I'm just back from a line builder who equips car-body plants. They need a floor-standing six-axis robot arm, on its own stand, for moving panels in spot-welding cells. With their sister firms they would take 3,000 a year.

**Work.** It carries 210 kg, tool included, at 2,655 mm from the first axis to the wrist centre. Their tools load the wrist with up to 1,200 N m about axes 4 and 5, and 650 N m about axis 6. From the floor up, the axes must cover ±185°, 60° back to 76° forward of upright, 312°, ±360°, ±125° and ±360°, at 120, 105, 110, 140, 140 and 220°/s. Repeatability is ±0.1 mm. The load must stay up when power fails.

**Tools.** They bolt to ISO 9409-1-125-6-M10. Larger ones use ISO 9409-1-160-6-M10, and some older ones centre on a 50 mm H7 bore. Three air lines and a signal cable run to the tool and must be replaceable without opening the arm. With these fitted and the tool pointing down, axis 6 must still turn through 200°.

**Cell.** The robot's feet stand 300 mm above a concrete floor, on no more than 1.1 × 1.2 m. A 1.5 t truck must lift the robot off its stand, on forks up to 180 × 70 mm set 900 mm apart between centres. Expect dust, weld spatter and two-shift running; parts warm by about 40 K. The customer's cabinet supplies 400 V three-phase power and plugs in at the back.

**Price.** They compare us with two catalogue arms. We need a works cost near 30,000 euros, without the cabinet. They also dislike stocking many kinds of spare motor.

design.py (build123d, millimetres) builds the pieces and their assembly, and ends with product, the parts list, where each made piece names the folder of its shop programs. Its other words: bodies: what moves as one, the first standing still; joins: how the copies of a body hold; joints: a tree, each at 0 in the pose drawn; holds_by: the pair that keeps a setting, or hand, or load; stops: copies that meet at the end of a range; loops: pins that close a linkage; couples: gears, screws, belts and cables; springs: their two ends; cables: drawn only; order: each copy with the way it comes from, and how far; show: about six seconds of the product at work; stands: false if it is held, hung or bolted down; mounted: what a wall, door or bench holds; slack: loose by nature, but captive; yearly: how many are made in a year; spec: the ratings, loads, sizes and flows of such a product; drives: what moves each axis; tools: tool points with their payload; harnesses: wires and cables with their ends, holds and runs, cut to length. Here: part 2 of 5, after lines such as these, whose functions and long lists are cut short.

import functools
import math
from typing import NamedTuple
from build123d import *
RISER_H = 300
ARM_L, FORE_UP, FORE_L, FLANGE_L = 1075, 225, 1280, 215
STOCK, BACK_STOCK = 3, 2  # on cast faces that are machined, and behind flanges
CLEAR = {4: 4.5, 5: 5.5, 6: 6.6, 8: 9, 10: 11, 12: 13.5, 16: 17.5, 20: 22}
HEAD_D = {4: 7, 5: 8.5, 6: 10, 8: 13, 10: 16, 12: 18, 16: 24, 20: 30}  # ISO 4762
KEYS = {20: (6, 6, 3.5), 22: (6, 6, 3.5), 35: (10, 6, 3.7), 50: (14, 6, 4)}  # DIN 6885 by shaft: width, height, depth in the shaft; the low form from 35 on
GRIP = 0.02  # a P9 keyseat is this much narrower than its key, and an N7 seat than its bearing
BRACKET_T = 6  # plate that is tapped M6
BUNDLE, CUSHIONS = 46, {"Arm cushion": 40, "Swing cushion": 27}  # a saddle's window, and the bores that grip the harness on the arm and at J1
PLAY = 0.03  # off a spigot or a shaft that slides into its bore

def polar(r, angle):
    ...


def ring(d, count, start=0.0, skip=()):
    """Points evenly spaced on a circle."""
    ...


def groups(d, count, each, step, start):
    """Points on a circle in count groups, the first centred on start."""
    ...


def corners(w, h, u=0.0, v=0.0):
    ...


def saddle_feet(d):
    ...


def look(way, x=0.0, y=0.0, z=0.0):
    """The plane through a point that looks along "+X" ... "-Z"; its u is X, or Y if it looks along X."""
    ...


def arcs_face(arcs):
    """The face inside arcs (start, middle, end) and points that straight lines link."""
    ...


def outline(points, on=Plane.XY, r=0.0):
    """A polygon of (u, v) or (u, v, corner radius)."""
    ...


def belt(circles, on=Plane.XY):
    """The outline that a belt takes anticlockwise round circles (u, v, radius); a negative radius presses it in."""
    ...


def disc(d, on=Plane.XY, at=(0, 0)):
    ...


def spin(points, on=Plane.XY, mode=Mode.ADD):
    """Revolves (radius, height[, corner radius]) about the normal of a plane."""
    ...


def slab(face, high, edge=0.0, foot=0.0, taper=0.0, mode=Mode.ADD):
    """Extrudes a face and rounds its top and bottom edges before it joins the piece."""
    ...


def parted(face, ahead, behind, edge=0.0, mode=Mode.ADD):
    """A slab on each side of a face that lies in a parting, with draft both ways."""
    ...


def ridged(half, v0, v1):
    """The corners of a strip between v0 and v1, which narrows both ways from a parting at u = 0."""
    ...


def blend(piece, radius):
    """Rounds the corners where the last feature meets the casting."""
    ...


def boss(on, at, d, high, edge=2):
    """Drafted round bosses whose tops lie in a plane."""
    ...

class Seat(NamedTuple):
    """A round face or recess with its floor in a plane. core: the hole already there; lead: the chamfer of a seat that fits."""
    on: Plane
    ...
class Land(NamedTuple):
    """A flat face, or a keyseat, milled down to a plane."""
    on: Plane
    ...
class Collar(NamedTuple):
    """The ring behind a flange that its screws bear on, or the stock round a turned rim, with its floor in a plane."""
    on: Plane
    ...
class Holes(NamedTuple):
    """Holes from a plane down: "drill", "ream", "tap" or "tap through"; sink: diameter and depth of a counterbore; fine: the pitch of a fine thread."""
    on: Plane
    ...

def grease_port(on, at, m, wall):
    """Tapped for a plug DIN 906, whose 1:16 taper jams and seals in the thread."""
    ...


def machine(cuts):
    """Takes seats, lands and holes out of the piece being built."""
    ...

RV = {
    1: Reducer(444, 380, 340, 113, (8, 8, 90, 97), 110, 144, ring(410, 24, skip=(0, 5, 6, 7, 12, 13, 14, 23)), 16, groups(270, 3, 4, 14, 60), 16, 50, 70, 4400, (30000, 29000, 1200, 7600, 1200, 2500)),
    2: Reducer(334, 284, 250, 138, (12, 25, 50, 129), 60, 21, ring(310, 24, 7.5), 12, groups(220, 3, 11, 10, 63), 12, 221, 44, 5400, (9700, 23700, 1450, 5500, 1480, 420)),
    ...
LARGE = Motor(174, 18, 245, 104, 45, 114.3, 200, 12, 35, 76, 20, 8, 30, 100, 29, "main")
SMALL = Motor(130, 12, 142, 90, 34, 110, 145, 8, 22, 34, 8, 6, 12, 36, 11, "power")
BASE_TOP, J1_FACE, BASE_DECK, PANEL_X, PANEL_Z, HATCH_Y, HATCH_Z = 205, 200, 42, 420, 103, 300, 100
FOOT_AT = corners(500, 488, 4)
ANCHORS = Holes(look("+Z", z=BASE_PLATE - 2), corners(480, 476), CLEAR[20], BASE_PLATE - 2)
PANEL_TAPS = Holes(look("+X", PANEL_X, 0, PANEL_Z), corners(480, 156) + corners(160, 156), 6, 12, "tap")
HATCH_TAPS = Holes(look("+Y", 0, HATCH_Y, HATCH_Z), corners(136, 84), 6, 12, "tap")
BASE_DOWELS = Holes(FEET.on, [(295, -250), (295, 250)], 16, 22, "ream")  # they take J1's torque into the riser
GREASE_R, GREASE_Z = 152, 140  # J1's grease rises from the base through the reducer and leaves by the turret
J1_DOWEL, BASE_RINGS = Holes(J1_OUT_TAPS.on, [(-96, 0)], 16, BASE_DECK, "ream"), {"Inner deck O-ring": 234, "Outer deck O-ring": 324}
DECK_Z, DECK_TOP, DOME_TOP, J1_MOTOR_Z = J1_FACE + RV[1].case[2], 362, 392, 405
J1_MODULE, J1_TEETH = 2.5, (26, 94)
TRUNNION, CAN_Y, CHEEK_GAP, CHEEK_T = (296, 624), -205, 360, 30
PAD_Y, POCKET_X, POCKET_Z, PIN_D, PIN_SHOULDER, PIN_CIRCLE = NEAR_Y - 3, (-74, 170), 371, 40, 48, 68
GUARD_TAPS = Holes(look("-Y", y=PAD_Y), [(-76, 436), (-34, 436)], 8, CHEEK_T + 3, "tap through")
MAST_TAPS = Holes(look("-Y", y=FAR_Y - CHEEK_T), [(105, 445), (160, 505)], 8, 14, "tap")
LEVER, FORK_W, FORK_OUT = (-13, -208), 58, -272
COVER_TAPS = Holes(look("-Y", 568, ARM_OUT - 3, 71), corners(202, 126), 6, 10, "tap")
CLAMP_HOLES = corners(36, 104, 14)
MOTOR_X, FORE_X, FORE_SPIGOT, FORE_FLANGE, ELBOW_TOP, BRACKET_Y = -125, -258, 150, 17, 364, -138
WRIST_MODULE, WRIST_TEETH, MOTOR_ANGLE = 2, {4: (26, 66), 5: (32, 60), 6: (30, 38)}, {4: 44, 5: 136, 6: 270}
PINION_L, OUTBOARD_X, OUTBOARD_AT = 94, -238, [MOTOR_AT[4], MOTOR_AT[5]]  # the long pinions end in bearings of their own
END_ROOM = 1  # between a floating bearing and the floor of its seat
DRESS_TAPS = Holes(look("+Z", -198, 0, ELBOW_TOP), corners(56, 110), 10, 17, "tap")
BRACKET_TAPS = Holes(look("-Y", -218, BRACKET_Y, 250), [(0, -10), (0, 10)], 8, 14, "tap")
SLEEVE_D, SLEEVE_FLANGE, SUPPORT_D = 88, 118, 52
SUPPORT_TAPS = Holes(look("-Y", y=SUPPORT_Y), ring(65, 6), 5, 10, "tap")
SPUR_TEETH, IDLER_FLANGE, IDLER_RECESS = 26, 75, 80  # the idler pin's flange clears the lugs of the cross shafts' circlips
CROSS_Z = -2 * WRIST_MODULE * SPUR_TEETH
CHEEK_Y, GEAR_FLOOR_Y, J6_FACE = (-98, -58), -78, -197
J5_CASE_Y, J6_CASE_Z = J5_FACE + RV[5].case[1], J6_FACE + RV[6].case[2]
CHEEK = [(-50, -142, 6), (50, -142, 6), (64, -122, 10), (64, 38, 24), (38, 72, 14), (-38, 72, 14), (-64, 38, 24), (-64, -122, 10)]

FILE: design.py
GEAR_COVER_TAPS = Holes(look("-Y", y=CHEEK_Y[0]), [(side * x, z) for side in (1, -1) for x, z in ((26, 62), (55, -16), (55, -65), (42, -131))], 6, 12, "tap")
COVER_DOWELS = Holes(GEAR_COVER_TAPS.on, [(-54, -98), (53, 33)], 6, CHEEK_Y[1] - CHEEK_Y[0], "ream")  # they place the idler's pin
RETAINER_TAPS = Holes(look("-Y", 0, GEAR_FLOOR_Y, CROSS_Z), groups(66, 2, 2, 50, 0), 5, 8, "tap")  # washers hold the bearings against the mitre gear's thrust
HEAD_PORT = grease_port(look("+X", 33, -7, CROSS_Z), [(0, 0)], 8, 12)  # J6 grease
HEAD_CUTS = [
    Land(look("+Y", 0, J5_CASE_Y, -19), 240, 276, high=2 * STOCK),
    Seat(look("+Y", y=77), RV[5].spigot, J5_CASE_Y - 77, core=176, lead=1),
    Land(look("-Y", 0, CHEEK_Y[0], -39), 140, 236, high=2 * STOCK),
    Seat(look("-Y", y=-66), 100 - GRIP, 32, core=86, lead=1),
    Seat(look("-Y", y=-57), 95, 9, core=86, lead=1),
    Seat(look("-Y", 0, GEAR_FLOOR_Y, CROSS_Z / 2), IDLER_RECESS, 20), Seat(look("-Y", 0, GEAR_FLOOR_Y, CROSS_Z), 62, 20),
    Seat(look("-Y", 0, -36, CROSS_Z), 52 - GRIP, 42, core=42, lead=0.5),
    Seat(look("-Y", 0, -11, CROSS_Z), 50, 25, core=42),
    Land(look("-Z", 0, 7, J6_CASE_Z), 200, 240, high=2 * STOCK),
    Seat(look("-Z", z=J6_CASE_Z + 4), RV[6].spigot, 4, core=52, lead=0.5),
    Holes(look("+Y", y=J5_CASE_Y), RV[5].case_at, 8, 21, "tap"),
    Holes(look("-Z", z=J6_CASE_Z), RV[6].case_at, 8, 12, "tap"),
    Seat(RETAINER_TAPS.on, 22, 20, at=RETAINER_TAPS.at),
    GEAR_COVER_TAPS, COVER_DOWELS, RETAINER_TAPS, HEAD_PORT,
]


@functools.cache
def head_skin():
    """Parted in the plane of J5 and J6."""
    low, floor = J6_CASE_Z - STOCK - 2, J6_CASE_Z + 28
    with BuildPart() as p:
        slab(belt([(0, 0, 112), (-139, -117, -60), (-70, low + 8, 9), (70, low + 8, 9), (139, -117, -60)], look("-Y", y=J5_CASE_Y + STOCK + 3)), 37.3 + STOCK, 6)  # J5 ring
        slab(outline([(-45, low - 1), (45, low - 1), *CHEEK[2:5], (0, 72.8), *CHEEK[5:]], look("-Y", y=CHEEK_Y[1] + 0.5)), 43 + STOCK, foot=4)  # gear cheek
        extrude([outline(ridged(120, *span)) for span in ((J5_CASE_Y - 34, J5_CASE_Y + STOCK + 2), (CHEEK_Y[0] - STOCK - 1, CHEEK_Y[1]))], 160, both=True, mode=Mode.INTERSECT)
        with BuildPart():  # floor, with slopes that clear the neck at the ends of J5's range
            extrude(outline([(-48, -96), (48, -96), (64, -86, 14), (87, -50, 14), (87, 55, 14), (74, 108), (-74, 108), (-87, 55, 14), (-87, -50, 14), (-64, -86, 14)], Plane.XY.offset(low)), 40)
            extrude(outline([(-96, low), (96, low), (96, floor - 24), (63, floor - 1), (0, floor + 0.3), (-63, floor - 1), (-96, floor - 24)], Plane.XZ), 120, both=True, mode=Mode.INTERSECT)
        with BuildPart():  # mitre gear hood
            slab(outline([(-33, -130), (33, -130), (33, CROSS_Z + 33, 32.9), (-33, CROSS_Z + 33, 32.9)], look("-Y", y=33), 9), 97, foot=8)
            extrude(outline(ridged(40, -70, 33)), 160, both=True, mode=Mode.INTERSECT)
        parted(outline([(38, -122), (84, -122), (84, -94), (70, -96, 6)], look("+X")), 62, 62)  # gussets
        parted(outline([(-34, -122), (-62, -122), (-62, -92)], look("+X")), 40, 40)
        slab(outline(corners(34, 26), look("-X", -76, 42, low + 5), 3), 17, 1, taper=3)  # pad for J6's zero mark
        extrude(outline(ridged(120, low, 130), Plane.XZ), 130, both=True, mode=Mode.INTERSECT)
    return p.part


@functools.cache
def head_room():
    """The cores, with their prints."""
    with BuildPart() as p:
        spin([(0, -145), (44, -140), (44, 69), (89, 74), (89, 150), (0, 160)], look("+Y"))
        spin([(0, 0), (22, 0), (22, 160), (0, 163)], Plane((0, 0, CROSS_Z), (0, 0, -1), (0, -1, 0)))
        spin([(0, 0), (27, 0, 4), (27, 80), (0, 83)], look("-Z", z=CROSS_Z - 6))
    return p.part


def make_wrist_head():
    with BuildPart() as p:
        add(head_skin())
        add(head_room(), mode=Mode.SUBTRACT)
        machine(HEAD_CUTS)
    return p.part


# ---- Balancer: the trunnion at the origin, the rod toward -x
CAN_R, CAN_WALL, CAN_FRONT, CAN_REAR, CAN_CORNER, CAN_PLATE, BUSH_D, BUSH_L = 137, 9, -300, 192, 74, 20, 50, 22
CAN_SQUARE, CAN_SPACER, CAN_CLEAR = 2 * CAN_R + 4, 12, 5  # the can stands CAN_CLEAR off the cast cheeks, between the shoulders of its pins
CAN_TAPS = Holes(look("-X", CAN_FRONT + CAN_SPACER), ring(290, 4, 45), 16, 23, "tap")
CAP_TAPS = Holes(look("+X", CAN_REAR), ring(104, 4, 45), 6, 8, "tap")
CAN_BOSSES = [look(way, y=side * (CHEEK_GAP / 2 - CAN_CLEAR)) for way, side in (("-Y", -1), ("+Y", 1))]
CAN_CUTS = [
    Seat(CAN_TAPS.on, 344, 6, core=250), Seat(CAP_TAPS.on, 140, 5, core=76),
    *[cut for on in CAN_BOSSES for cut in (Seat(on, 90), Seat(on.offset(-BUSH_L), BUSH_D, BUSH_L, lead=1))],
    CAN_TAPS, CAP_TAPS,
]


@functools.cache
def can_skin():
    with BuildPart() as p:
        rows = ((CAN_SPACER - STOCK, CAN_SQUARE, CAN_CORNER), (34, CAN_SQUARE, CAN_CORNER), (96, 2 * CAN_R - 3, CAN_R - 2.5))
        squared = lambda a, r: [(2.6 - a, -a, r), (a - 2.6, -a, r), (a, 0), (a - 2.6, a, r), (2.6 - a, a, r), (-a, 0)]  # its sides have draft from the parting
        loft([outline(squared(across / 2, r), look("+X", CAN_FRONT + x)) for x, across, r in rows], ruled=True)  # the squared end runs out into the barrel
        spin([(0, CAN_FRONT + CAN_SPACER), (CAN_R, CAN_FRONT + CAN_SPACER), (CAN_R, CAN_REAR - 8, 40), (66, CAN_REAR - 0.5), (64, CAN_REAR + STOCK), (0, CAN_REAR + STOCK)], Plane((0, 0, 0), (0, 0, -1), (1, 0, 0)))
        for on in CAN_BOSSES:
            boss(on.offset(STOCK), [(0, 0)], 80, 50)
            blend(p, 14)
        boss(Plane((80, *polar(CAN_R + 12, 235)), (1, 0, 0), (0, *polar(1, 235))), [(0, 0)], 30, 20, 6)  # boss for a drain, left undrilled
        blend(p, 10)
    return p.part


@functools.cache
def can_room():
    """The core, with its prints."""
    r = CAN_R - CAN_WALL
    with BuildPart() as p:
        spin([(0, CAN_FRONT - 84), (r, CAN_FRONT - 80), (r, CAN_REAR - 17, 26), (40, CAN_REAR - 12), (40, CAN_REAR + 50), (0, CAN_REAR + 52)], look("+X"))
    return p.part


def make_balancer_can():
    with BuildPart() as p:
        add(can_skin())
        add(can_room(), mode=Mode.SUBTRACT)
        machine(CAN_CUTS)
    return p.part


# ---- Turned pieces, along z from 0
class Turned(NamedTuple):
    """Steps of (diameter, length) outside and inside; grooves of (diameter, from, width[, corner radius])."""
    outside: list
    inside: list = ()
    grooves: list = ()
    edge: float = 0.5

    def length(self):
        return sum(step[1] for step in self.outside)


def contour(steps, edge, way):
    """(radius, z) along steps, with the proud corners chamfered; way is 1 outside and -1 inside."""
    points, z = [], 0
    for k, (d, length) in enumerate(steps):
        first, last = (not 0 <= i < len(steps) or way * (d - steps[i][0]) > 2 * edge for i in (k - 1, k + 1))
        points += [(d / 2 - way * edge, z), (d / 2, z + edge)] if first else [(d / 2, z)]
        z += length
        points += [(d / 2, z - edge), (d / 2 - way * edge, z)] if last else [(d / 2, z)]
    return points


def turn(piece, on=Plane.XY):
    bore = contour(piece.inside, piece.edge, -1) if piece.inside else [(0, 0), (0, piece.length())]
    spin(contour(piece.outside, piece.edge, 1) + bore[::-1], on)
    for d, z, w, *r in piece.grooves:
        spin([(d / 2, z, *r), (d / 2 + 4, z), (d / 2 + 4, z + w), (d / 2, z + w, *r)], mode=Mode.SUBTRACT)


def hoop(bore, d, z0, z1, mode=Mode.ADD):
    spin([(bore / 2, z0), (d / 2, z0), (d / 2, z1), (bore / 2, z1)], mode=mode)


def turned(piece, cuts=()):
    with BuildPart() as p:
        turn(piece)
        machine(cuts)
    return p.part


def keyway_top(d):
    return d / 2 + KEYS[d][1] - KEYS[d][2] + 0.3


def keyway(d, length):
    extrude(outline(corners(keyway_top(d), KEYS[d][0], keyway_top(d) / 2)), length, both=True, mode=Mode.SUBTRACT)


def keyseat(d, z0, z1):
    w, deep = KEYS[d][0] - GRIP, KEYS[d][2]
    return Land(look("+X", d / 2 - deep, 0, (z0 + z1) / 2), w, z1 - z0, high=deep, r=w / 2)


class Gear(NamedTuple):
    """A spur gear with a tooth and its keyway on +x; grub: thread and height of a set screw across from the key."""
    module: float
    teeth: int
    blank: Turned
    shaft: int = 0
    grub: tuple = ()

    def span(self):
        k = self.blank.outside.index(max(self.blank.outside))
        z = sum(step[1] for step in self.blank.outside[:k])
        return z, z + self.blank.outside[k][1]

    def grub_hole(self):
        r = self.blank.outside[1][0] / 2
        return Holes(look("-X", -r, 0, self.grub[1]), [(0, 0)], self.grub[0], r - self.shaft / 2 + 1, "tap through")


def gear_of(module, teeth, before, width, after, inside, *rest):
    outside = [*before, (module * (teeth + 2), width), *after]
    return Gear(module, teeth, Turned(outside, [*inside[:-1], (inside[-1], sum(s[1] for s in outside) - sum(s[1] for s in inside[:-1]))]), *rest)


BACKLASH = 0.1


def tooth_gap(module, teeth, backlash=BACKLASH):
    """Half of a gap between 20 degree involutes, as (radius, angle from its middle) from the root out."""
    pitch = module * teeth / 2
    base, root, tip = pitch * math.cos(math.radians(20)), pitch - 1.25 * module, pitch + 1.1 * module
    involute = lambda r: math.tan(math.acos(base / r)) - math.acos(base / r)
    half = lambda r: math.degrees((math.pi * module / 2 + backlash) / (2 * pitch) + involute(max(r, base)) - involute(pitch))
    start = max(base, root + 0.1 * module)
    return [(r, half(r)) for r in (root, start, 0.6 * start + 0.4 * tip, tip)]


def gap_face(half, reach):
    flank = lambda side: [Vector(polar(r, side * a)) for r, a in half]
    return arcs_face([flank(-1)[:1], flank(-1)[1:], [Vector(half[-1][0] + reach, 0)], flank(1)[:0:-1], flank(1)[:1]])


def spur_gear(gear, cuts=()):
    z0, z1 = gear.span()
    with BuildPart() as p:
        turn(gear.blank)
        with BuildSketch(Plane.XY.offset(z0 - 1)) as gaps:
            with PolarLocations(0, gear.teeth, 180 / gear.teeth):
                add(gap_face(tooth_gap(gear.module, gear.teeth), 1))
        extrude(gaps.sketch, z1 - z0 + 2, mode=Mode.SUBTRACT)
        if gear.shaft:
            keyway(gear.shaft, gear.blank.length())
        machine([*cuts, *([gear.grub_hole()] if gear.grub else [])])
    return p.part


# Gears, shafts and sleeves
PINIONS = {1: gear_of(J1_MODULE, J1_TEETH[0], [(52, 28)], 29, [], [LARGE.shaft_d], LARGE.shaft_d),
           **{j: gear_of(WRIST_MODULE, WRIST_TEETH[j][0], [(34, hub)], width, nose, [SMALL.shaft_d], SMALL.shaft_d)
              for j, hub, width, nose in ((4, PINION_L - 20, 20, []), (5, 42, 18, [(34, PINION_L - 60)]), (6, 14, 18, []))}}
JOURNAL = Turned([(SMALL.shaft_d + 0.04, 16), (30, 3), (20, 4 - END_ROOM), (15 + GRIP / 2, 11 + END_ROOM)])
JOURNAL_HOLE = Holes(look("-Z"), [(0, 0)], CLEAR[6], JOURNAL.length())
WHEELS = {1: gear_of(J1_MODULE, J1_TEETH[1], [], 25, [], [140]),
          4: gear_of(WRIST_MODULE, WRIST_TEETH[4][1], [], 18, [(72, 27), (60, 2)], [(62 - GRIP, 14), 50], 50, (6, 32)),
          5: gear_of(WRIST_MODULE, WRIST_TEETH[5][1], [], 16, [(54, 14), (46, 2)], [(42 - GRIP, 12), 35], 35, (6, 23)),
          6: gear_of(WRIST_MODULE, WRIST_TEETH[6][1], [], 16, [(38, 10), (30, 2)], [20], 20, (6, 21))}
SPUR = gear_of(WRIST_MODULE, SPUR_TEETH, [(30, 2)], 14, [], [20], 20)
IDLER = gear_of(WRIST_MODULE, SPUR_TEETH, [], 14, [], [(35 - GRIP, 11), 31])
CENTRE_Z, WHEEL_Z, WHEEL_X = 300, 330, {4: -203, 5: -171, 6: -143}
WHEEL_HOLES = Holes(look("+Z", z=25), ring(166, 6), CLEAR[8], 25)
SHAFTS = {4: (50, 38, -218, -1010), 5: (35, 23, -184, 49 - FORE_L), 6: (20, 0, -143, 18 - FORE_L)}  # diameter, bore, rear and front end
SHAFT_LEAD, SEAT_LEAD = (0.4, 2), (0.2, 0.6)  # depth and length of the lead-in on both ends, and of that into a seal's seat
SHAFT_KEYS = {4: (28, 40), 5: (18, 20), 6: (25,)}  # key lengths at the rear and front end
MITRE_PIN, SHIM_T = 12, 0.5  # the pin from the end of its shaft; each mitre gear is shimmed to its cone distance, a small one before it is reamed and pinned
# Two bushes are pressed against shoulders in the J5 tube, on a mandrel that sizes them. The J6 shaft then whirls above 4,300 rpm, and runs at 2,970
STEADY_BUSH, STEADY_DEEP = (20.08, 24, 20), 160  # bore, outside, length; the shoulder's depth
TUBE_SEALS, J4_NOSE = {4: (35, 42, 4), 5: (20, 26, 4)}, 10  # sealing rings: two back to back in the J4 tube's nose, one in each end of the J5 tube
J5_END = [(TUBE_SEALS[5][1], 4.5), (STEADY_BUSH[1] + 0.5, STEADY_DEEP - STEADY_BUSH[2] - 4.5), STEADY_BUSH[1:], (STEADY_BUSH[1] - 0.5, 0.5)]
TUBE_ENDS = {4: ([], [(TUBE_SEALS[4][1], 8.5)]), 5: (J5_END, J5_END), 6: ([], [])}  # steps of (diameter, length) into the rear and the front end
# The cable tube is the centre gear's axle: its ground pilot fits both plates of the J1 carrier
CABLE_TUBE = Turned([(140, 12), (RV[1].hollow - PLAY, CENTRE_Z - J1_FACE - 3), (106, 3), (100, DOME_TOP - CENTRE_Z)], [(88, DOME_TOP - J1_FACE + 12)], edge=1)
LINER_BORE, LINER_LIP = 78, 14  # a liner in each end of the tube gives the harness a round lip to turn on
TUBE_HOLES = Holes(look("-Z"), ring(125, 4, 45), CLEAR[6], 12)
# The sleeve's spigot centres it in the J4 carrier and holds a lip seal. The wrist body slides over it with play for both pilots
SLEEVE_SPIGOT, SLEEVE_SEAL = 8, (35, 62, 7)
BEARING_SLEEVE = Turned([(RV[4].hollow - PLAY, SLEEVE_SPIGOT), (SLEEVE_FLANGE, 6), (SLEEVE_D - 0.08, 40), (76, 116)], [(62 - GRIP, SLEEVE_SPIGOT + 14), (55, 134), (62 - GRIP, 14)])
SLEEVE_HOLES = Holes(look("-Z", z=SLEEVE_SPIGOT), ring(103, 4, 45), CLEAR[6], 6)
SUPPORT = Turned([(SUPPORT_D - PLAY, 20), (80, 22)], [(42 - GRIP, 12), (36, 18), (42 - GRIP, 12)], edge=1)
SUPPORT_HOLES = Holes(look("+Z", z=42), SUPPORT_TAPS.at, CLEAR[5], 22, sink=(10, 5.5))
CROSS_SHAFT = Turned([(20, 79.5)], grooves=[(19, 76, 1.3)])
CROSS_CUTS = [keyseat(20, 61, 75), Holes(look("+X", 10, 0, MITRE_PIN), [(0, 0)], 5, 20, "ream")]
SPACER = Turned([(28, 12)], [(20.5, 12)])
IDLER_PIN = Turned([(28 - PLAY, 6), (IDLER_FLANGE, 4), (20, 0.8), (15, 14)], grooves=[(14.3, 21.8, 1.1)], edge=0.3)
IDLER_HOLES = Holes(look("+Z", z=10), groups(67, 2, 3, 28, 0), CLEAR[4], 4)


def shaft_cuts(j):
    d, bore, rear, front = SHAFTS[j]
    length, keys = rear - front, SHAFT_KEYS[j]
    far = {4: keyseat(d, length - J4_NOSE - keys[-1], length - J4_NOSE), 5: keyseat(d, length - keys[-1], length + 8), 6: Holes(look("+X", d / 2, 0, length - MITRE_PIN), [(0, 0)], 5, d, "ream")}
    return [keyseat(d, -8, keys[0]), far[j]]


def shaft_line(d, length):
    """(radius, z) along a shaft."""
    deep, long = SHAFT_LEAD
    return [(d / 2 - deep, 0), (d / 2, long), (d / 2, length - long), (d / 2 - deep, length)]


def seat_line(steps, mouth, way):
    """(radius, z) along the steps in a tube's end, from its mouth inward."""
    points, z = [], mouth
    for d, length in steps:
        points += [(d / 2, z)] if points else [(d / 2 + SEAT_LEAD[0], z), (d / 2, z + way * SEAT_LEAD[1])]
        z += way * length
        points.append((d / 2, z))
    return points


def drive_shaft(j):
    d, bore, rear, front = SHAFTS[j]
    inside = []
    for steps, mouth, way in zip(TUBE_ENDS[j], (0, rear - front), (1, -1)):
        line = seat_line(steps, mouth, way)
        r, z = line[-1] if line else (bore / 2, mouth)
        inside += [*line, (bore / 2, z + way * (r - bore / 2) * math.tan(math.radians(31)))][::way]  # the last step ends in the drill's cone
    with BuildPart() as p:
        spin(shaft_line(d, rear - front) + inside[::-1])
        machine(shaft_cuts(j))
    return p.part


def make_pinion_journal():
    return turned(JOURNAL, [JOURNAL_HOLE])


def make_j1_pinion():
    return spur_gear(PINIONS[1])


def make_j4_pinion():
    return spur_gear(PINIONS[4])


def make_j5_pinion():
    return spur_gear(PINIONS[5])


def make_j6_pinion():
    return spur_gear(PINIONS[6])


def make_j1_wheel():
    return spur_gear(WHEELS[1], [WHEEL_HOLES])


def make_j4_wheel():
    return spur_gear(WHEELS[4])


def make_j5_wheel():
    return spur_gear(WHEELS[5])


def make_j6_wheel():
    return spur_gear(WHEELS[6])


def make_wrist_spur_gear():
    return spur_gear(SPUR)


def make_idler_gear():
    return spur_gear(IDLER)


def make_j4_shaft():
    return drive_shaft(4)


def make_j5_shaft():
    return drive_shaft(5)


def make_j6_shaft():
    return drive_shaft(6)


def make_cable_tube():
    return turned(CABLE_TUBE, [TUBE_HOLES])


def make_tube_liner():
    """Its flange lies on z = 0, and its stem toward -z."""
    r, big, stem = LINER_BORE / 2, CABLE_TUBE.inside[0][0] / 2 + 0.25, CABLE_TUBE.length() / 2 - 0.5
    with BuildPart() as p:
        spin([(r, -stem), (big - 1, -stem), (big, 3 - stem), (big, 0), (big + 5, 0), (big + 5, 1.5), (big + 12, 1.5), (big + 12, LINER_LIP, 4), (r, LINER_LIP, 12)])
    return p.part


def make_bearing_sleeve():
    return turned(BEARING_SLEEVE, [SLEEVE_HOLES])


def make_support_sleeve():
    return turned(SUPPORT, [SUPPORT_HOLES])


def make_cross_shaft():
    return turned(CROSS_SHAFT, CROSS_CUTS)


def make_bearing_spacer():
    return turned(SPACER)


def make_idler_pin():
    return turned(IDLER_PIN, [IDLER_HOLES])


# ---- Balancer pieces
ROD_D, ROD_START, EYE_W, EYE_L, PISTON_AT = 30, 31, 2 * BUSH_L, 60, 564  # lengths from the lever pin
# Four nested springs, wound right and left by turns, give 91 N/mm and 13 to 30 kN, and stay 30 clear of solid.
# With Wahl's factor they reach 630 MPa at the end of J2's range, 45% of the wire's strength
PILOT_H = 6
SPRINGS = {"Outer": (24, 248, 7.75, 616, 0, 0), "Middle": (19, 194, 10, 608, 0, PILOT_H),  # wire, outside, active coils, free length, heights of its seats on the plate and on the piston
           "Inner": (15, 150, 12.5, 574, PILOT_H, 2 * PILOT_H), "Core": (12, 114, 15, 512, 2 * PILOT_H, 3 * PILOT_H)}
PILOT_D, PISTON_HUB, ROD_SUNK, PISTON_WEB = {which: d - 2 * wire - 2 for which, (wire, d, *_) in SPRINGS.items()}, 47, 31, 15
PISTON_START = PISTON_AT - PISTON_HUB - len(SPRINGS) * PILOT_H
ROD_NECK = PISTON_START + ROD_SUNK - ROD_START
ROD_THREADS, EYE_NUT_H, EYE_THREAD_L = ((30, 2), (24, 3)), 15, 44  # size and pitch at the eye and at the piston
# The eye's end takes the bending that its bushes' friction gives, so it keeps the rod's full size; both undercuts are rounded
ROD = Turned([(ROD_THREADS[0][0], EYE_THREAD_L + 2), (ROD_D - 0.05, ROD_NECK - EYE_THREAD_L - 2), (ROD_THREADS[1][0], 52)], grooves=[(27, EYE_THREAD_L, 5, 2), (20, ROD_NECK, 6, 2)], edge=1)
# The rod's full diameter goes into the piston, so that its thread takes no bending
PISTON = Turned([(80, PISTON_HUB), *[(d, PILOT_H) for d in sorted(PILOT_D.values())], (230, 6), (180, 6)], [(ROD_D, ROD_SUNK), (24.5, PISTON_WEB), (58, 37)])
GUIDE_L, GUIDE_D, GUIDE_BUSH, WIPER = 190, 50, (ROD_D + 0.04, 34, 30), (ROD_D, 40, 7)  # bush and wiper: bore, outside, length
GUIDE_NECK, FRONT_BUSH = CAN_PLATE + 3 * PILOT_H, 32  # the front bush lies behind the part of the sleeve that the plate squeezes
GUIDE_SLEEVE = Turned([(GUIDE_D + 0.07, GUIDE_NECK), (58, GUIDE_L - GUIDE_NECK)],
                      [WIPER[1:], (36, FRONT_BUSH - WIPER[2]), GUIDE_BUSH[1:], (32, GUIDE_L - FRONT_BUSH - 2 * GUIDE_BUSH[2]), GUIDE_BUSH[1:]])
BUSH_GRIP = 0.08  # a bush is this much over its seat, and its bore closes by nearly as much when it is pressed in
PIVOT_BUSH = Turned([(BUSH_D + BUSH_GRIP, BUSH_L)], [(PIN_D + BUSH_GRIP, BUSH_L)])
TRUNNION_PIN = Turned([(90, 12), (PIN_SHOULDER - PLAY, CHEEK_T + CAN_CLEAR - 0.3), (PIN_D - 0.05, BUSH_L - 1)], edge=1)
LEVER_PIN = Turned([(90, 12), (PIN_D - 0.05, 122)], edge=1)
PIN_HOLES = Holes(look("-Z"), ring(PIN_CIRCLE, 4, 45), CLEAR[8], 12, sink=(15, 7))
GREASE_WAY = [Holes(look("-Z"), [(0, 0)], 8.5, TRUNNION_PIN.length()), Holes(look("-Z"), [(0, 0)], 10, 10, "tap")]  # from the nipple to the bush
LEVER_WAY = [GREASE_WAY[0]._replace(depth=CAN_Y - FORK_OUT + 15), Holes(look("+Y", 0, PIN_D / 2, CAN_Y - FORK_OUT + 12), [(0, 0)], 5, PIN_D), GREASE_WAY[1]]  # to between the eye's bushes
PLATE_HOLES = Holes(look("+Z", z=CAN_PLATE), CAN_TAPS.at, CLEAR[16], CAN_PLATE, sink=(26, 8))
PLATE_CUTS = [Seat(look("+Z", z=-0.5), GUIDE_D, CAN_PLATE + 0.5, core=GUIDE_D - 8, lead=1), PLATE_HOLES]
PLATE_EDGE = [(*q, CAN_CORNER) for q in corners(CAN_SQUARE, CAN_SQUARE)]
EYE_CUTS = [Land(look("+Z", 10, 0, EYE_W / 2), 116, 96), Land(look("-Z", 10, 0, -EYE_W / 2), 116, 96), Seat(look("+Z", z=-EYE_W / 2 - 1), BUSH_D, EYE_W + 1, lead=1),
            Land(look("+X", EYE_L), 60, 60), Holes(look("+X", EYE_L), [(0, 0)], ROD_THREADS[0][0], EYE_L - 19, "tap through", fine=ROD_THREADS[0][1])]


@functools.cache
def eye_forging():
    with BuildPart() as p:
        face = belt([(0, 0, 42), (EYE_L - 5, -18, 8), (EYE_L - 5, 18, 8)])
        extrude(face, EYE_W / 2 + 2, taper=5)
        extrude(-face, EYE_W / 2 + 2, taper=5)
    return p.part


def make_rod_eye():
    with BuildPart() as p:
        add(eye_forging())
        machine(EYE_CUTS)
    return p.part


def make_balancer_plate():
    with BuildPart() as p:
        extrude(outline(PLATE_EDGE), CAN_PLATE)
        machine(PLATE_CUTS)
    return p.part


def make_balancer_rod():
    return turned(ROD)


def make_piston():
    return turned(PISTON)


def make_guide_sleeve():
    return turned(GUIDE_SLEEVE)


def make_pivot_bush():
    return turned(PIVOT_BUSH)


def make_trunnion_pin():
    return turned(TRUNNION_PIN, [PIN_HOLES, *GREASE_WAY])


def make_lever_pin():
    return turned(LEVER_PIN, [PIN_HOLES, *LEVER_WAY])


def fitted_length(which):
    return SPRING_FITTED - sum(SPRINGS[which][4:])


def coil_spring(which):
    wire, d, *_ = SPRINGS[which]
    with BuildPart() as p:
        hoop(d - 2 * wire, d, 0, fitted_length(which))
    return p.part


def make_outer_spring():
    return coil_spring("Outer")


def make_middle_spring():
    return coil_spring("Middle")


def make_inner_spring():
    return coil_spring("Inner")


def make_core_spring():
    return coil_spring("Core")


# ---- Wrist covers, tool flange and adapter
COVER_T, FLANGE_T, ADAPTER_H, ADAPTER_D, RING_T = 10, FLANGE_L + J6_FACE, 116, 200, 12
GEAR_COVER_HOLES = Holes(look("+Z", z=COVER_T), GEAR_COVER_TAPS.at, CLEAR[6], COVER_T, sink=(11, 3))
GEAR_COVER_PLUGS = grease_port(GEAR_COVER_HOLES.on, [(-18, 28), (-20, -110)], 8, COVER_T)
GASKET_T, GASKET_SET = 1, 0.8  # as cut, and squeezed
GEAR_COVER_CUTS = [GEAR_COVER_HOLES, GEAR_COVER_PLUGS, Holes(look("-Z"), [(u, -v) for u, v in COVER_DOWELS.at], 6, COVER_T, "ream"), Seat(look("-Z", 0, CROSS_Z / 2, 7), 28, 7, lead=0.5),
                   Holes(look("-Z", 0, CROSS_Z / 2), IDLER_HOLES.at, 4, 6.6, "tap")]
J5_COVER_HOLES = Holes(look("-Z"), RV[5].case_at, CLEAR[8], COVER_T)
J5_PORT = grease_port(look("+Z", z=31), [(0, 50)], 8, 11)  # for grease
J5_COVER_CUTS = [J5_PORT, Seat(look("-Z"), 230, core=174), Seat(look("-Z", z=7), RV[5].spigot, 7, core=174, lead=0.5), Collar(look("+Z", z=COVER_T), 230, 187, 5), J5_COVER_HOLES]
TOOL_FLANGE = Turned([(RV[6].hollow - PLAY, 4), (160, FLANGE_T)], edge=1)  # ISO 9409-1-125-6-M10
TOOL_FACE = look("+Z", z=TOOL_FLANGE.length())
TOOL_TAPS = Holes(TOOL_FACE, ring(125, 6), 10, FLANGE_T, "tap through")
FLANGE_HOLES = Holes(TOOL_FACE, [(u, -v) for u, v in RV[6].out_at], CLEAR[8], FLANGE_T, sink=(15, 9))
TOOL_DOWEL_ANGLE = 30
TOOL_DOWEL, TOOL_PILOT, ADAPTER_SPIGOT, ADAPTER_BORE = polar(62.5, TOOL_DOWEL_ANGLE), 80, 6, 62
FLANGE_CUTS = [Seat(TOOL_FACE.offset(-8), TOOL_PILOT, 8, lead=1), TOOL_TAPS, FLANGE_HOLES, Holes(TOOL_FACE, [TOOL_DOWEL], 10, FLANGE_T, "ream")]
ADAPTER_HOLES = Holes(look("-Z"), TOOL_TAPS.at, CLEAR[10], 10)
ADAPTER_ACCESS = Holes(look("+Z", z=ADAPTER_H), TOOL_TAPS.at, 20, 34)  # the spot facer and the driver pass here
# The adapter's free face has the threads, the H7 recess, the dowel hole and the turned rim of ISO 9409-1-160-6-M10
FACE_CIRCLE, FACE_PILOT, FACE_DEEP = 160, 100, 8
FACE_RECESS = Seat(ADAPTER_ACCESS.on.offset(-FACE_DEEP), FACE_PILOT, FACE_DEEP, core=ADAPTER_BORE - 6, lead=0.5)
CENTRING_BOSS = Turned([(FACE_PILOT - PLAY, FACE_DEEP - 0.5), (50 - PLAY, 8.5)])  # for tools with a 50 H7 bore; it is unscrewed for those with a spigot
BOSS_HOLES = Holes(look("+Z", z=FACE_DEEP - 0.5), ring(80, 2), CLEAR[4], FACE_DEEP - 0.5, sink=(8, 4.5))
ADAPTER_CUTS = [Seat(look("-Z", z=-ADAPTER_SPIGOT), TOOL_PILOT + 12, core=ADAPTER_BORE - 6), Seat(ADAPTER_ACCESS.on, ADAPTER_D + 14, core=ADAPTER_BORE - 6), Collar(ADAPTER_ACCESS.on.offset(-14), ADAPTER_D + 10, ADAPTER_D, 20), ADAPTER_ACCESS, FACE_RECESS, Seat(look("+Z", z=10), 19, 10, at=TOOL_TAPS.at),
                ADAPTER_HOLES, Holes(look("-Z"), [(TOOL_DOWEL[0], -TOOL_DOWEL[1])], 10, 16, "ream"), Holes(ADAPTER_ACCESS.on, ring(FACE_CIRCLE, 6, 15), 10, 20, "tap through"),
                Holes(ADAPTER_ACCESS.on, ring(FACE_CIRCLE, 1, 45), 10, 20, "ream"), Holes(FACE_RECESS.on, BOSS_HOLES.at, 4, 9, "tap")]
RING_EDGE = [(80, 0.5), (116, 0.5), (116, 20), (97, 20)]
HOLDER_TAPS = Holes(look("+Z", z=RING_T), groups(179, 1, 3, 30, 60), 6, RING_T, "tap through")
RING_CUTS = [Holes(look("+Y", 106, 20, RING_T / 2), [(0, 0)], CLEAR[6], 20), Holes(look("+Y", -106, 20, RING_T / 2), [(0, 0)], 6, 20, "tap through"), HOLDER_TAPS]


def make_gear_cover():
    with BuildPart() as p:
        extrude(outline(CHEEK), COVER_T)
        machine(GEAR_COVER_CUTS)
    return p.part


@functools.cache
def j5_cover_casting():
    with BuildPart() as p:
        spin([(0, 20), (87, 20, 2), (89, -STOCK), (111.3, -STOCK), (111, COVER_T + BACK_STOCK, 1), (92.6, COVER_T + BACK_STOCK, 1), (92, 26, 7), (0, 26)])
        boss(J5_PORT.on, J5_PORT.at, 18, 6, 1)
        blend(p, 3)
    return p.part


def make_j5_cover():
    with BuildPart() as p:
        add(j5_cover_casting())
        machine(J5_COVER_CUTS)
    return p.part


def make_tool_flange():
    return turned(TOOL_FLANGE, FLANGE_CUTS)


@functools.cache
def adapter_casting(stock=0):
    """With stock: as cast round its spigot."""
    h, r, spigot, low = ADAPTER_H, ADAPTER_D / 2 + STOCK, (TOOL_PILOT - PLAY) / 2 + stock, -ADAPTER_SPIGOT - STOCK
    with BuildPart() as p:
        spin([(0, low), (spigot, low), (spigot, -stock), (79, -stock), (79, 10 + BACK_STOCK, 2), (52, 11 + BACK_STOCK, 3), (52, h - 24, 8), (r, h - 12, 2), (r, h + STOCK), (0, h + STOCK)])
        for k in range(3):
            slab(outline([(46, 5), (70, 5), (83, h - 8), (46, h - 8)], Plane.XZ.rotated((0, 0, 90 + 120 * k)).offset(-7)), 14, 4, 4)
    return p.part

@functools.cache
def adapter_room():
    """The core, with its prints."""
    with BuildPart() as p:
        spin([(0, -41), (ADAPTER_BORE / 2, -40), (ADAPTER_BORE / 2, 10, 4), (44, 14, 6), (44, ADAPTER_H - 27, 6), (ADAPTER_BORE / 2, ADAPTER_H - 20, 4), (ADAPTER_BORE / 2, ADAPTER_H + 35), (0, ADAPTER_H + 36)])
    return p.part


def make_tool_adapter():
    with BuildPart() as p:
        add(adapter_casting())
        add(adapter_room(), mode=Mode.SUBTRACT)
        machine(ADAPTER_CUTS)
    return p.part


def make_centring_boss():
    return turned(CENTRING_BOSS, [BOSS_HOLES])


def dress_ring_face():
    bore, tip, ear, rim = (Vector(q) for q in RING_EDGE)
    other = lambda q: Vector(-q.X, q.Y)
    return arcs_face([[tip], [ear], [rim, Vector(0, rim.length), other(rim)], [other(ear)], [other(tip)], [other(bore), Vector(0, bore.X), bore]])


def make_dress_ring_half():
    with BuildPart() as p:
        extrude(dress_ring_face(), RING_T)
        machine(RING_CUTS)
    return p.part


# ---- Riser and fork pockets
RISER_X, RISER_L, RISER_W, RISER_CORNER, RISER_T, DRUM_D, DRUM_T = 35, 920, 1010, 200, 40, 720, 12
RISER_CHAMFER = 1  # on both sides of the plates' cut edges
SKIM = 2  # the lands under the feet are milled this deep after welding
DRUM_H = RISER_H + SKIM - 2 * RISER_T
FLOOR_EDGE = [(*q, 6) for q in corners(RISER_L, RISER_W, RISER_X)]
TOP_EDGE = sorted([(*q, 6) for q in corners(RISER_L, RISER_W - 2 * RISER_CORNER, RISER_X) + corners(RISER_L - 2 * RISER_CORNER, RISER_W, RISER_X)], key=lambda q: math.atan2(q[1], q[0]))
FLOOR_HOLES = Holes(look("+Z", z=RISER_T), corners(RISER_L - 100, RISER_W - 90, RISER_X), 18, RISER_T)
TOP_LANDS = Land(look("+Z", z=RISER_T - SKIM), 160, 136, FOOT_AT, SKIM)
TOP_CUTS = [TOP_LANDS, Holes(TOP_LANDS.on, ANCHORS.at, 20, RISER_T - SKIM, "tap through"), Holes(TOP_LANDS.on, BASE_DOWELS.at, BASE_DOWELS.d, RISER_T - SKIM, "ream"),
            Holes(FLOOR_HOLES.on, [(RISER_X, 0), (-395, -64), (-395, 64), *[(RISER_X + u, v) for u in (-60, 0, 60) for v in (-470, 470)]], 22, RISER_T)]
POCKET_L, POCKET_W, POCKET_H, POCKET_T = 120, 250, 100, 8  # they lift the folded robot without its riser
POCKET_HOLES = Holes(look("-Z"), [(u, 0) for u in (-30, 0, 30)], CLEAR[12], POCKET_T)
POCKET_CUTS = [POCKET_HOLES, Land(look("+Z", 0, -6, POCKET_W - POCKET_T - 1), 92, 46, high=POCKET_T + 1, r=20)]


def make_floor_plate():
    with BuildPart() as p:
        extrude(outline(FLOOR_EDGE), RISER_T)
        chamfer(p.faces().filter_by(Plane.XY).edges(), RISER_CHAMFER)
        machine([FLOOR_HOLES])
    return p.part


def make_top_plate():
    with BuildPart() as p:
        extrude(outline(TOP_EDGE), RISER_T)
        chamfer(p.faces().filter_by(Plane.XY).edges(), RISER_CHAMFER)
        machine(TOP_CUTS)
    return p.part


def make_riser_drum():
    with BuildPart() as p:
        hoop(DRUM_D - 2 * DRUM_T, DRUM_D, 0, DRUM_H)
    return p.part


def make_fork_pocket():
    with BuildPart() as p:
        with BuildSketch(look("+X", z=POCKET_W / 2)):
            RectangleRounded(POCKET_H, POCKET_W, 2 * POCKET_T)
            RectangleRounded(POCKET_H - 2 * POCKET_T, POCKET_W - 2 * POCKET_T, POCKET_T, mode=Mode.SUBTRACT)
        extrude(amount=POCKET_L / 2, both=True)
        machine(POCKET_CUTS)
    return p.part


# ---- Sheet metal
K_FACTOR, SADDLE_W = 0.38, 30


class Sheet(NamedTuple):
    """A flat pattern. holes: (u, v, diameter); taps: (u, v, thread); bends: (u, angle), at a radius of one thickness."""
    t: float
    edge: list
    holes: list = ()
    taps: list = ()
    bends: list = ()
    windows: list = ()


def allowance(t, angle=90):
    return math.radians(abs(angle)) * t * (1 + K_FACTOR)


def sized(points, size):
    return [(*q, size) for q in points]


def flat_pattern(sheet, tapped=True):
    with BuildSketch(mode=Mode.PRIVATE) as flat:
        add(outline(sheet.edge))
        for face in [disc(d, at=(u, v)) for u, v, d in [*sheet.holes, *(sheet.taps if tapped else ())]] + [outline(w) for w in sheet.windows]:
            add(face, mode=Mode.SUBTRACT)
    return flat.face()


def legs(sheet):
    """Each flat stretch between the bends: from, to, and where folding takes it."""
    found, start, where = [], -2000, Location()
    for u, angle in sheet.bends:
        half, z = allowance(sheet.t, angle) / 2, 2 * sheet.t if angle > 0 else -sheet.t
        found.append((start, u - half, where))
        start, where = u + half, where * Pos(u - half, 0, z) * Rot(0, -angle, 0) * Pos(-u - half, 0, -z)
    return [*found, (start, 2000, where)]


def folded(sheet):
    flat = flat_pattern(sheet)
    with BuildPart() as p:
        for (u0, u1, where), (_, angle) in zip(legs(sheet), [*sheet.bends, (0, 0)]):
            leg = (flat & outline(corners(u1 - u0, 4000, (u0 + u1) / 2))).faces()[0]
            extrude(where * leg, sheet.t, dir=Plane(where).z_dir)
            if angle:
                line = leg.edges().sort_by(Axis.X)[-1]
                hinge = Axis((u1, 0, 2 * sheet.t if angle > 0 else -sheet.t), (0, -angle, 0))
                revolve(where * outline(corners(line.length, sheet.t), look("+X", u1, line.center().Y, sheet.t / 2)), hinge.located(where), abs(angle))
    return p.part


def saddle_sheet(d, t=2):
    a, foot = allowance(t), 19
    first = -d / 2 - 2 * t + a / 2
    second = first + a + d - 3 * t
    third = second + a + d - 2 * t
    fourth = third + a + d - 3 * t
    start, end, hole = first - a / 2 - foot, fourth + a / 2 + foot, saddle_feet(d)[0][0]
    return Sheet(t, sized(corners(end - start, SADDLE_W, (start + end) / 2), 4), sized([(hole, 0), (end + start - hole, 0)], CLEAR[6]), bends=[(first, 90), (second, -90), (third, -90), (fourth, 90)])


SOCKETS_Y, BATTERY_Y, EARTH_AT, TRAY_Z, TRAY_SADDLE = (-180, -95), 140, (-30, 45), 76, 185
BULKHEADS = {"Air inlet": ((-35, 5), 16), "User socket": ((25, 5), 16)}  # place and thread
CONDUIT_M, MAST_Z = 50, 805
SOCKET_HOLES, BATTERY_HOLES, TRAY_HOLES = corners(32, 130), corners(140, 92), [(-25, -48), (25, -48)]
LUG_Z = -5.9  # the earth lug lies between the stud's two nuts
GUARD_SADDLE, PLATE_SADDLE, ANGLED_SADDLE, BRACKET_SADDLE = (-162, 480), -28, 77, (-198, -340)
RAIL_Y, RAIL_FEET, BOX_Y, BOX_X, BOX_Z = 75, (-300, -80), 338, -305, 235
BOX_HOLES = [(-290, 300), (-230, 300)]
SADDLE = saddle_sheet(BUNDLE)
PANEL = Sheet(4, sized(corners(506, 178), 8), sized(PANEL_TAPS.at + TRAY_HOLES + [EARTH_AT], CLEAR[6]) + [(BATTERY_Y, 0, 20)] + [(*at, m + 0.5) for at, m in BULKHEADS.values()],
              sized([(y + u, v) for y in SOCKETS_Y for u, v in SOCKET_HOLES] + [(BATTERY_Y + u, v) for u, v in BATTERY_HOLES], 4), windows=[sized(corners(36, 113, y), 3) for y in SOCKETS_Y])
GASKET = Sheet(GASKET_T, CHEEK, sized(GEAR_COVER_TAPS.at + COVER_DOWELS.at, CLEAR[6]), windows=[[(-38, -136, 30), (38, -136, 30), (48, 50, 42), (-48, 50, 42)]])
HATCH = Sheet(2, sized(corners(160, 108), 8), sized(HATCH_TAPS.at, CLEAR[6]) + [(0, 0, CONDUIT_M + 0.5)])
CAN_CAP = Sheet(2, sized(corners(124, 124), 62), sized(CAP_TAPS.at, CLEAR[6]))
SPACER_PLATE = Sheet(CAN_SPACER, PLATE_EDGE, [(0, 0, SPRINGS["Outer"][1] + 3), *sized(CAN_TAPS.at, CLEAR[16])])  # its bore centres the outer spring
SPRING_PILOT, INNER_PILOT, CORE_PILOT = (Sheet(PILOT_H, sized(corners(d, d), d / 2), [(0, 0, GUIDE_D + 0.5)]) for d in list(PILOT_D.values())[1:])
MAST = Sheet(BRACKET_T, sized([(85, 425), (180, 425), (180, 725), (50, 755), (50, MAST_Z + 24), (-50, MAST_Z + 24), (-50, MAST_Z - 24), (20, 740), (85, 640)], 6),
             sized(MAST_TAPS.at, CLEAR[8]), [(u, MAST_Z, 6) for u, _ in saddle_feet(BUNDLE)])
HARNESS_COVER = Sheet(2, sized(corners(252, 156), 14), sized(COVER_TAPS.at, CLEAR[6]))
CLAMP_PLATE = Sheet(BRACKET_T, sized(corners(104, 128), 6), sized(CLAMP_HOLES, CLEAR[6]), [(PLATE_SADDLE, u, 6) for u, _ in saddle_feet(BUNDLE)])
ANGLED_PLATE = Sheet(BRACKET_T, sized(corners(146, 128, 21), 6), [(-u, v, d) for u, v, d in CLAMP_PLATE.holes], [(ANGLED_SADDLE, u, 6) for u, _ in saddle_feet(BUNDLE)], [(22, 50)])
GUARD = Sheet(BRACKET_T, [(22, 421, 5), (218, 421, 5), (218, 452, 5), (182, 452, 3), (176, 528, 5), (150, 528, 5), (22, 477, 5)], [(-u, v, CLEAR[8]) for u, v in GUARD_TAPS.at],
              [(-GUARD_SADDLE[0], GUARD_SADDLE[1] + u, 6) for u, _ in saddle_feet(BUNDLE)], [(190, 60)])  # its nose is bent in under the harness
TRAY_BEND = PANEL_X - 2 * BRACKET_T + allowance(BRACKET_T) / 2
TRAY = Sheet(BRACKET_T, sized([(165, -48), (TRAY_BEND + 32, -48), (TRAY_BEND + 32, 48), (165, 48)], 5), (),
             [(TRAY_SADDLE, u, 6) for u, _ in saddle_feet(BUNDLE)] + [(TRAY_BEND + allowance(BRACKET_T) / 2 + TRAY_Z - BRACKET_T - PANEL_Z - v, u, 6) for u, v in TRAY_HOLES], [(TRAY_BEND, -90)])
BRACKET = Sheet(BRACKET_T, [(-272, -204, 5), (-272, -240, 5), (-240, -388, 5), (-178, -388, 5), (-178, -293, 5), (-229, -293, 3), (-229, -204, 5)],
                [(-BRACKET_TAPS.on.origin.Z - v, BRACKET_TAPS.on.origin.X, CLEAR[8]) for _, v in BRACKET_TAPS.at], [(BRACKET_SADDLE[0], BRACKET_SADDLE[1] + u, 6) for u, _ in saddle_feet(BUNDLE)], [(-219, -75)])
DRESS_BEND = BOX_Y - 12 + allowance(6) / 2
FIXED_AT, FIXED_HOLES = (-204, 295), (-10, 10)  # the clamp at the back end of the dress hose
RAIL_HOLES = [(x, RAIL_Y + side * 80) for x in RAIL_FEET for side in (1, -1)]
DRESS_PLATE = Sheet(6, [(-72, 150, 8), (-24, 50, 8), (175, 50, 8), (240, 160), (DRESS_BEND + 90, 160, 8), (DRESS_BEND + 90, 325, 8), (-24, 325, 8), (-72, 246, 8)],
                    [(y, -x - DRESS_TAPS.on.origin.X, CLEAR[10]) for x, y in DRESS_TAPS.at] + [(DRESS_BEND + allowance(6) / 2 + ELBOW_TOP - 6 - z, -x, CLEAR[8]) for x, z in BOX_HOLES]
                    + [(FIXED_AT[1], u - FIXED_AT[0], CLEAR[6]) for u in FIXED_HOLES], [(y, -x, 6) for x, y in RAIL_HOLES], [(DRESS_BEND, -90)])


def make_cable_saddle():
    return folded(SADDLE)


def make_cable_mast():
    return folded(MAST)


def make_balancer_spacer():
    return folded(SPACER_PLATE)


def make_spring_pilot():
    return folded(SPRING_PILOT)


def make_inner_pilot():
    return folded(INNER_PILOT)


def make_core_pilot():
    return folded(CORE_PILOT)


def make_connector_panel():
    return folded(PANEL)


def make_cover_gasket():
    return folded(GASKET)


def make_side_cover():
    return folded(HATCH)


def make_balancer_cap():
    return folded(CAN_CAP)


def make_harness_cover():
    return folded(HARNESS_COVER)


def make_clamp_plate():
    return folded(CLAMP_PLATE)


def make_angled_plate():
    return folded(ANGLED_PLATE)


def make_cable_guard():
    return folded(GUARD)


def make_cable_tray():
    return folded(TRAY)


def make_elbow_bracket():
    return folded(BRACKET)


def make_dress_plate():
    return folded(DRESS_PLATE)


# ---- Bought
SPUR_W, DEEP_STAGE = 14, (2, 3)  # the crank gears' width. In J2 and J3 they lie behind the output flange, beyond the end of the motor's shaft
FACE_RING = {1: 109, 2: 180, 3: 152, 4: 122, 5: 122, 6: 50}  # the O-ring in the output face, inside its screws
INPUT_BEARINGS = {5: {"thrust": ((35, 62, 14), 0), "input": ((35, 55, 10), 56)}, 6: {"thrust": ((15, 35, 11), 7), "input": ((20, 42, 12), 37)}}  # sizes and z; a shoulder backs the one that takes the mitre gear's thrust
CRANKS_AT = {1: 0, 2: 3, 3: 10, 4: 0, 5: 0, 6: 90}


class Inside:
    """The proportions inside a reducer."""

    def __init__(self, j):
        rv = RV[j]
        self.bore = rv.carrier + 0.4 * (rv.spigot - rv.carrier)
        self.top = min(rv.case[3], rv.length - 8)
        self.seal = (rv.case[0], rv.case[0] + round(rv.length / 14))
        self.race = round(rv.length / 8)
        self.flange = round(rv.length / 4.2)
        self.gap = (self.flange + self.race, self.top - self.race)
        self.spur_z = self.gap[0] + 2 if j in DEEP_STAGE else max(self.top + 2, rv.length - SPUR_W)
        self.discs_z = self.spur_z + SPUR_W + 1 if j in DEEP_STAGE else self.gap[0]
        self.disc = (self.gap[1] - self.discs_z - 3) / 2
        self.pin, self.throw = self.bore / rv.pins / 2, 0.15 * rv.carrier / rv.pins
        self.lobes = self.bore / 2 - self.pin - self.throw - 0.6
        self.crank_r = rv.input_d / 2 * (1 + (rv.ratio - 1) / rv.pins)
        self.spur = self.crank_r - rv.input_d / 2 - 0.4
        self.journal = round(self.spur * 0.5)
        self.cranks = ring(2 * self.crank_r, 3, CRANKS_AT[j])
        self.post = (0.6 * self.lobes + 0.1 * rv.hollow, 0.87 * self.lobes)
        self.eye = max(rv.hollow, 47)
        self.posts = [CRANKS_AT[j] + 60 + 120 * k for k in range(3)]

    def post_face(self, angle, more=0.0):
        (r0, r1), half = self.post, 26 + more / 2
        return arcs_face([[Vector(polar(r, angle + way * a)) for a in (-half, 0, half)] for r, way in ((r1 + more, 1), (r0 - more, -1))])


def carrier_taps(j):
    extra = {1: [Holes(look("-Z"), TUBE_HOLES.at, 6, 12, "tap")], 4: [Holes(look("-Z"), SLEEVE_HOLES.at, 6, 12, "tap")]}.get(j, [])
    return extra + [Holes(look("-Z"), [(u, -v) for u, v in RV[j].out_at], RV[j].out_m, {8: 13, 10: 18, 12: 22}[RV[j].out_m], "tap")] if j > 1 else extra


J1_CASE_TAPS = Holes(look("+Z", z=RV[1].case[2]), RV[1].case_at, 16, 28, "tap")
J1_GREASE_WAY = Holes(look("+Z", z=Inside(1).gap[0]), [(0, -GREASE_R)], 6, Inside(1).gap[0])
J1_OUT_HOLES = Holes(look("+Z", z=Inside(1).top), RV[1].out_at, CLEAR[16], Inside(1).top, sink=(26, 21))
J1_DOWEL_HOLE = Holes(look("-Z"), J1_DOWEL.at, J1_DOWEL.d, 22, "ream")


def o_ring_groove(spigot, z):
    hoop(spigot + 0.6, spigot + 6, z - 1.5, z, Mode.SUBTRACT)


def make_o_ring(spigot):
    """A cord of 2, that lies on the floor of its groove at z = -1.5."""
    with BuildPart() as p:
        with Locations((0, 0, -0.5)):
            Torus(spigot / 2 + 1.6, 1)
    return p.part


def make_reducer_case(j):
    rv, inside = RV[j], Inside(j)
    z0, f0, f1, z1 = rv.case
    with BuildPart() as p:
        steps = [(rv.spigot - PLAY, f0 - z0), (rv.outer, f1 - f0), (rv.spigot - PLAY, min(z1 - f1, 10)), (rv.spigot - 9, z1 - f1 - 10)]
        turn(Turned([s for s in steps if s[1] > 0], [(inside.bore, z1 - z0)], edge=1), Plane.XY.offset(z0))
        extrude([disc(2 * inside.pin, Plane.XY.offset(inside.discs_z + 0.1), q) for q in ring(inside.bore, rv.pins, 3)], inside.gap[1] - inside.discs_z - 0.1)
        o_ring_groove(rv.spigot, f1)
        if j == 1:
            extrude(outline(corners(20, 120, -rv.outer / 2 - 7), Plane.XY.offset(z0 + 22)), f1, mode=Mode.SUBTRACT)  # flat for the zero mark
        if j == 6:
            slab(outline(corners(26, 26, -80, 42), Plane.XY.offset(f1 - 20), 3), 16, 1, 1)  # lug for the zero mark
        machine([J1_CASE_TAPS if j == 1 else Holes(look("+Z", z=f1), rv.case_at, CLEAR[rv.case_m], f1 - f0)])
    return p.part


def make_reducer_carrier(j):
    rv, inside = RV[j], Inside(j)
    seat = inside.bore - 2 * inside.race
    with BuildPart() as p:
        turn(Turned([(rv.carrier - PLAY, inside.flange), (seat, inside.race)], [(rv.hollow, inside.gap[0])]))
        extrude([Pos(0, 0, inside.gap[0]) * inside.post_face(a) for a in inside.posts], inside.gap[1] - inside.gap[0])
        if j in DEEP_STAGE:
            extrude([disc(2 * inside.spur + 4.6, Plane.XY.offset(inside.gap[0]), q) for q in inside.cranks], inside.discs_z - inside.gap[0], mode=Mode.SUBTRACT)
        hoop(rv.hollow, seat, inside.gap[1], inside.top)
        for (_, d, width), z in INPUT_BEARINGS.get(j, {}).values():
            hoop(rv.hollow, d + 5, z, min(z + width, inside.top))
            hoop(0, d, z, z + width + 2 * (z > 0), Mode.SUBTRACT)
        o_ring_groove(FACE_RING[j], 1.5)
        machine([Holes(look("+Z", z=inside.top), inside.cranks, inside.journal, inside.top - inside.flange), *carrier_taps(j), *([J1_OUT_HOLES, J1_DOWEL_HOLE, J1_GREASE_WAY] if j == 1 else [])])
    return p.part


def make_reducer_disc(j):
    inside, pins = Inside(j), RV[j].pins
    step, deep = 360 / (pins - 1), 2 * inside.throw
    with BuildPart() as p:
        lobe = lambda k: [Vector(polar(inside.lobes - deep * h, (k + t) * step / 2)) for t, h in ((0, 0.5), (0.5, k % 2), (1, 0.5))]
        extrude(arcs_face([lobe(k) for k in range(2 * pins - 2)]), inside.disc)
        windows = [disc(inside.eye + 2 * deep), *[disc(1.4 * inside.journal, at=q) for q in inside.cranks], *[inside.post_face(a, inside.throw + 1) for a in inside.posts]]
        extrude(windows, inside.disc, mode=Mode.SUBTRACT)
    return p.part


def make_reducer_crank(j):
    inside = Inside(j)
    with BuildPart() as p:
        hoop(0, inside.journal, inside.flange, inside.top if j in DEEP_STAGE else RV[j].length)
        for k, side in enumerate((1, -1)):
            extrude(disc(1.4 * inside.journal, Plane.XY.offset(inside.discs_z + 1 + k * (inside.disc + 1)), (side * inside.throw, 0)), inside.disc)
        hoop(0, 2 * inside.spur, inside.spur_z, min(inside.spur_z + SPUR_W, RV[j].length))
    return p.part


def whole_bearing(bore, d, width):
    mid, t = (bore + d) / 4, (d - bore) / 2
    with BuildPart() as p:
        hoop(bore, bore + 0.6 * t, 0, width)
        hoop(d - 0.6 * t, d, 0, width)
        spin([(mid + u, width / 2 + v) for u, v in ring(0.66 * min(t, width), 8, 22.5)])  # the row of balls
    return p.part


def make_main_bearing(j):
    inside = Inside(j)
    return whole_bearing(inside.bore - 2 * inside.race + 0.1, inside.bore, inside.race)


def make_input_bearing(j, which):
    (bore, d, width), _ = INPUT_BEARINGS[j][which]
    return whole_bearing(bore + 0.1, d, width)


def make_lip_seal(bore, d, width):
    r, big = bore / 2 - 0.3, d / 2 + 0.15  # the lip presses on its shaft, and the rim in its seat
    with BuildPart() as p:
        spin([(r + 0.8, 0), (big, 0), (big, width), (big - 1.2, width), (big - 1.2, 1.5), (r + 2, 1.5), (r + 1.6, width - 1), (r, width - 1), (r, width - 2)])
    return p.part


def make_reducer_seal(j):
    inside = Inside(j)
    return make_lip_seal(RV[j].carrier, inside.bore, inside.seal[1] - inside.seal[0])


CENTRE_TAPS = Holes(look("+Z", z=WHEEL_Z - CENTRE_Z), WHEEL_HOLES.at, 8, 12, "tap through")
INPUT_GRUB = Holes(look("-X", -RV[4].input_d / 2, 0, 10), [(0, 0)], 6, 9, "tap through")
INPUT_SUNK = LARGE.shaft_l - LARGE.shoulder - 1
INPUTS = {1: Turned([(RV[1].input_d, 18), (186, 12), (140 - PLAY, 25)], [(125 - 2 * GRIP, 13), (119, 29), (125 - 2 * GRIP, 13)]),
          # A hub that bottoms on the motor's shaft, and beyond it a pinion of 14 teeth, module 1.5, for crank gears of 70
          **{j: Turned([(50, length - 22), (RV[j].input_d, 22)], [(LARGE.shaft_d, INPUT_SUNK), (CLEAR[LARGE.end_m], length - INPUT_SUNK)]) for j, length in ((2, 104), (3, 88))},
          4: Turned([(60, 2), (RV[4].input_d, 48)], [(50, 50)]), 5: Turned([(RV[5].input_d, 101)]), 6: Turned([(20, 18), (RV[6].input_d, 8), (20, 31), (15, 11)])}


def make_reducer_input(j):
    with BuildPart() as p:
        turn(INPUTS[j])
        if j in (2, 3, 4):
            keyway(*INPUTS[j].inside[0])
        machine({1: [CENTRE_TAPS], 4: [INPUT_GRUB], 5: [keyseat(35, -8, SHAFT_KEYS[5][1])], 6: CROSS_CUTS[1:]}.get(j, []))
    return p.part


# ---- Bought
SOCKET_D, SOCKET_H, SOCKET_OFF, MOTOR_RACE = {"main": 40, "power": 23, "coder": 17}, 10, -13, 14


def motor_socket(m, kind):
    """The plane that a socket stands on."""
    return look("+X", m.square / 2 - 1, SOCKET_OFF, m.length - 24) if kind != "coder" else look("+X", m.cap_d / 2, SOCKET_OFF, m.length + m.cap_h / 2)


def motor_rooms(m):
    """Where the stator's room begins and ends, and where the brake's does."""
    wall = round(0.66 * m.length)
    return m.flange + 8, wall, wall + MOTOR_RACE, m.length - 6


def octagon(across, diagonal):
    short = diagonal * math.sqrt(2) - across
    return sorted(corners(across, short) + corners(short, across), key=lambda q: math.atan2(q[1], q[0]))


def make_motor_housing(m):
    s0, s1, b0, b1 = motor_rooms(m)
    seat = m.shaft_d + 40
    with BuildPart() as p:
        extrude(outline(corners(m.square, m.square), r=12), m.flange)
        slab(outline(octagon(m.square - 2, m.circle - HEAD_D[m.screw] - 6), r=4), m.length, 2)
        for z in (s0 + 6, s1):  # seams of the end shields
            with BuildSketch(Plane.XY.offset(z)) as seam:
                Rectangle(m.square, m.square)
                add(outline(octagon(m.square - 5, m.circle - HEAD_D[m.screw] - 9), r=4), mode=Mode.SUBTRACT)
            extrude(seam.sketch, 1.5, mode=Mode.SUBTRACT)
        turn(Turned([(m.pilot - PLAY, 6)]), Plane.XY.offset(-5))
        for d, z0, z1 in ((m.shaft_d + 10.2, -5, m.length), (seat, s0 - MOTOR_RACE, b0), (0.86 * m.square, s0, s1), (0.78 * m.square, b0, b1)):
            hoop(0, d, z0, z1, Mode.SUBTRACT)
        o_ring_groove(m.pilot, 1.5)
        extrude(disc(SOCKET_D[m.plug], motor_socket(m, m.plug)), SOCKET_H)
        machine([Holes(look("+Z", z=m.flange), ring(m.circle, 4, 45), CLEAR[m.screw], m.flange)])
    return p.part


def make_motor_stator(m):
    s0, s1, _, _ = motor_rooms(m)
    with BuildPart() as p:
        hoop(0.5 * m.square + 1.5, 0.86 * m.square, s0 + 16, s1 - 16)
        spin(sized(corners(0.12 * m.square, s1 - s0 - 6, 0.34 * m.square, (s0 + s1) / 2), 6))  # windings
    return p.part


def shaft_end(m):
    return Holes(look("-Z", z=-m.shaft_l), [(0, 0)], m.end_m, 2.5 * m.end_m, "tap")
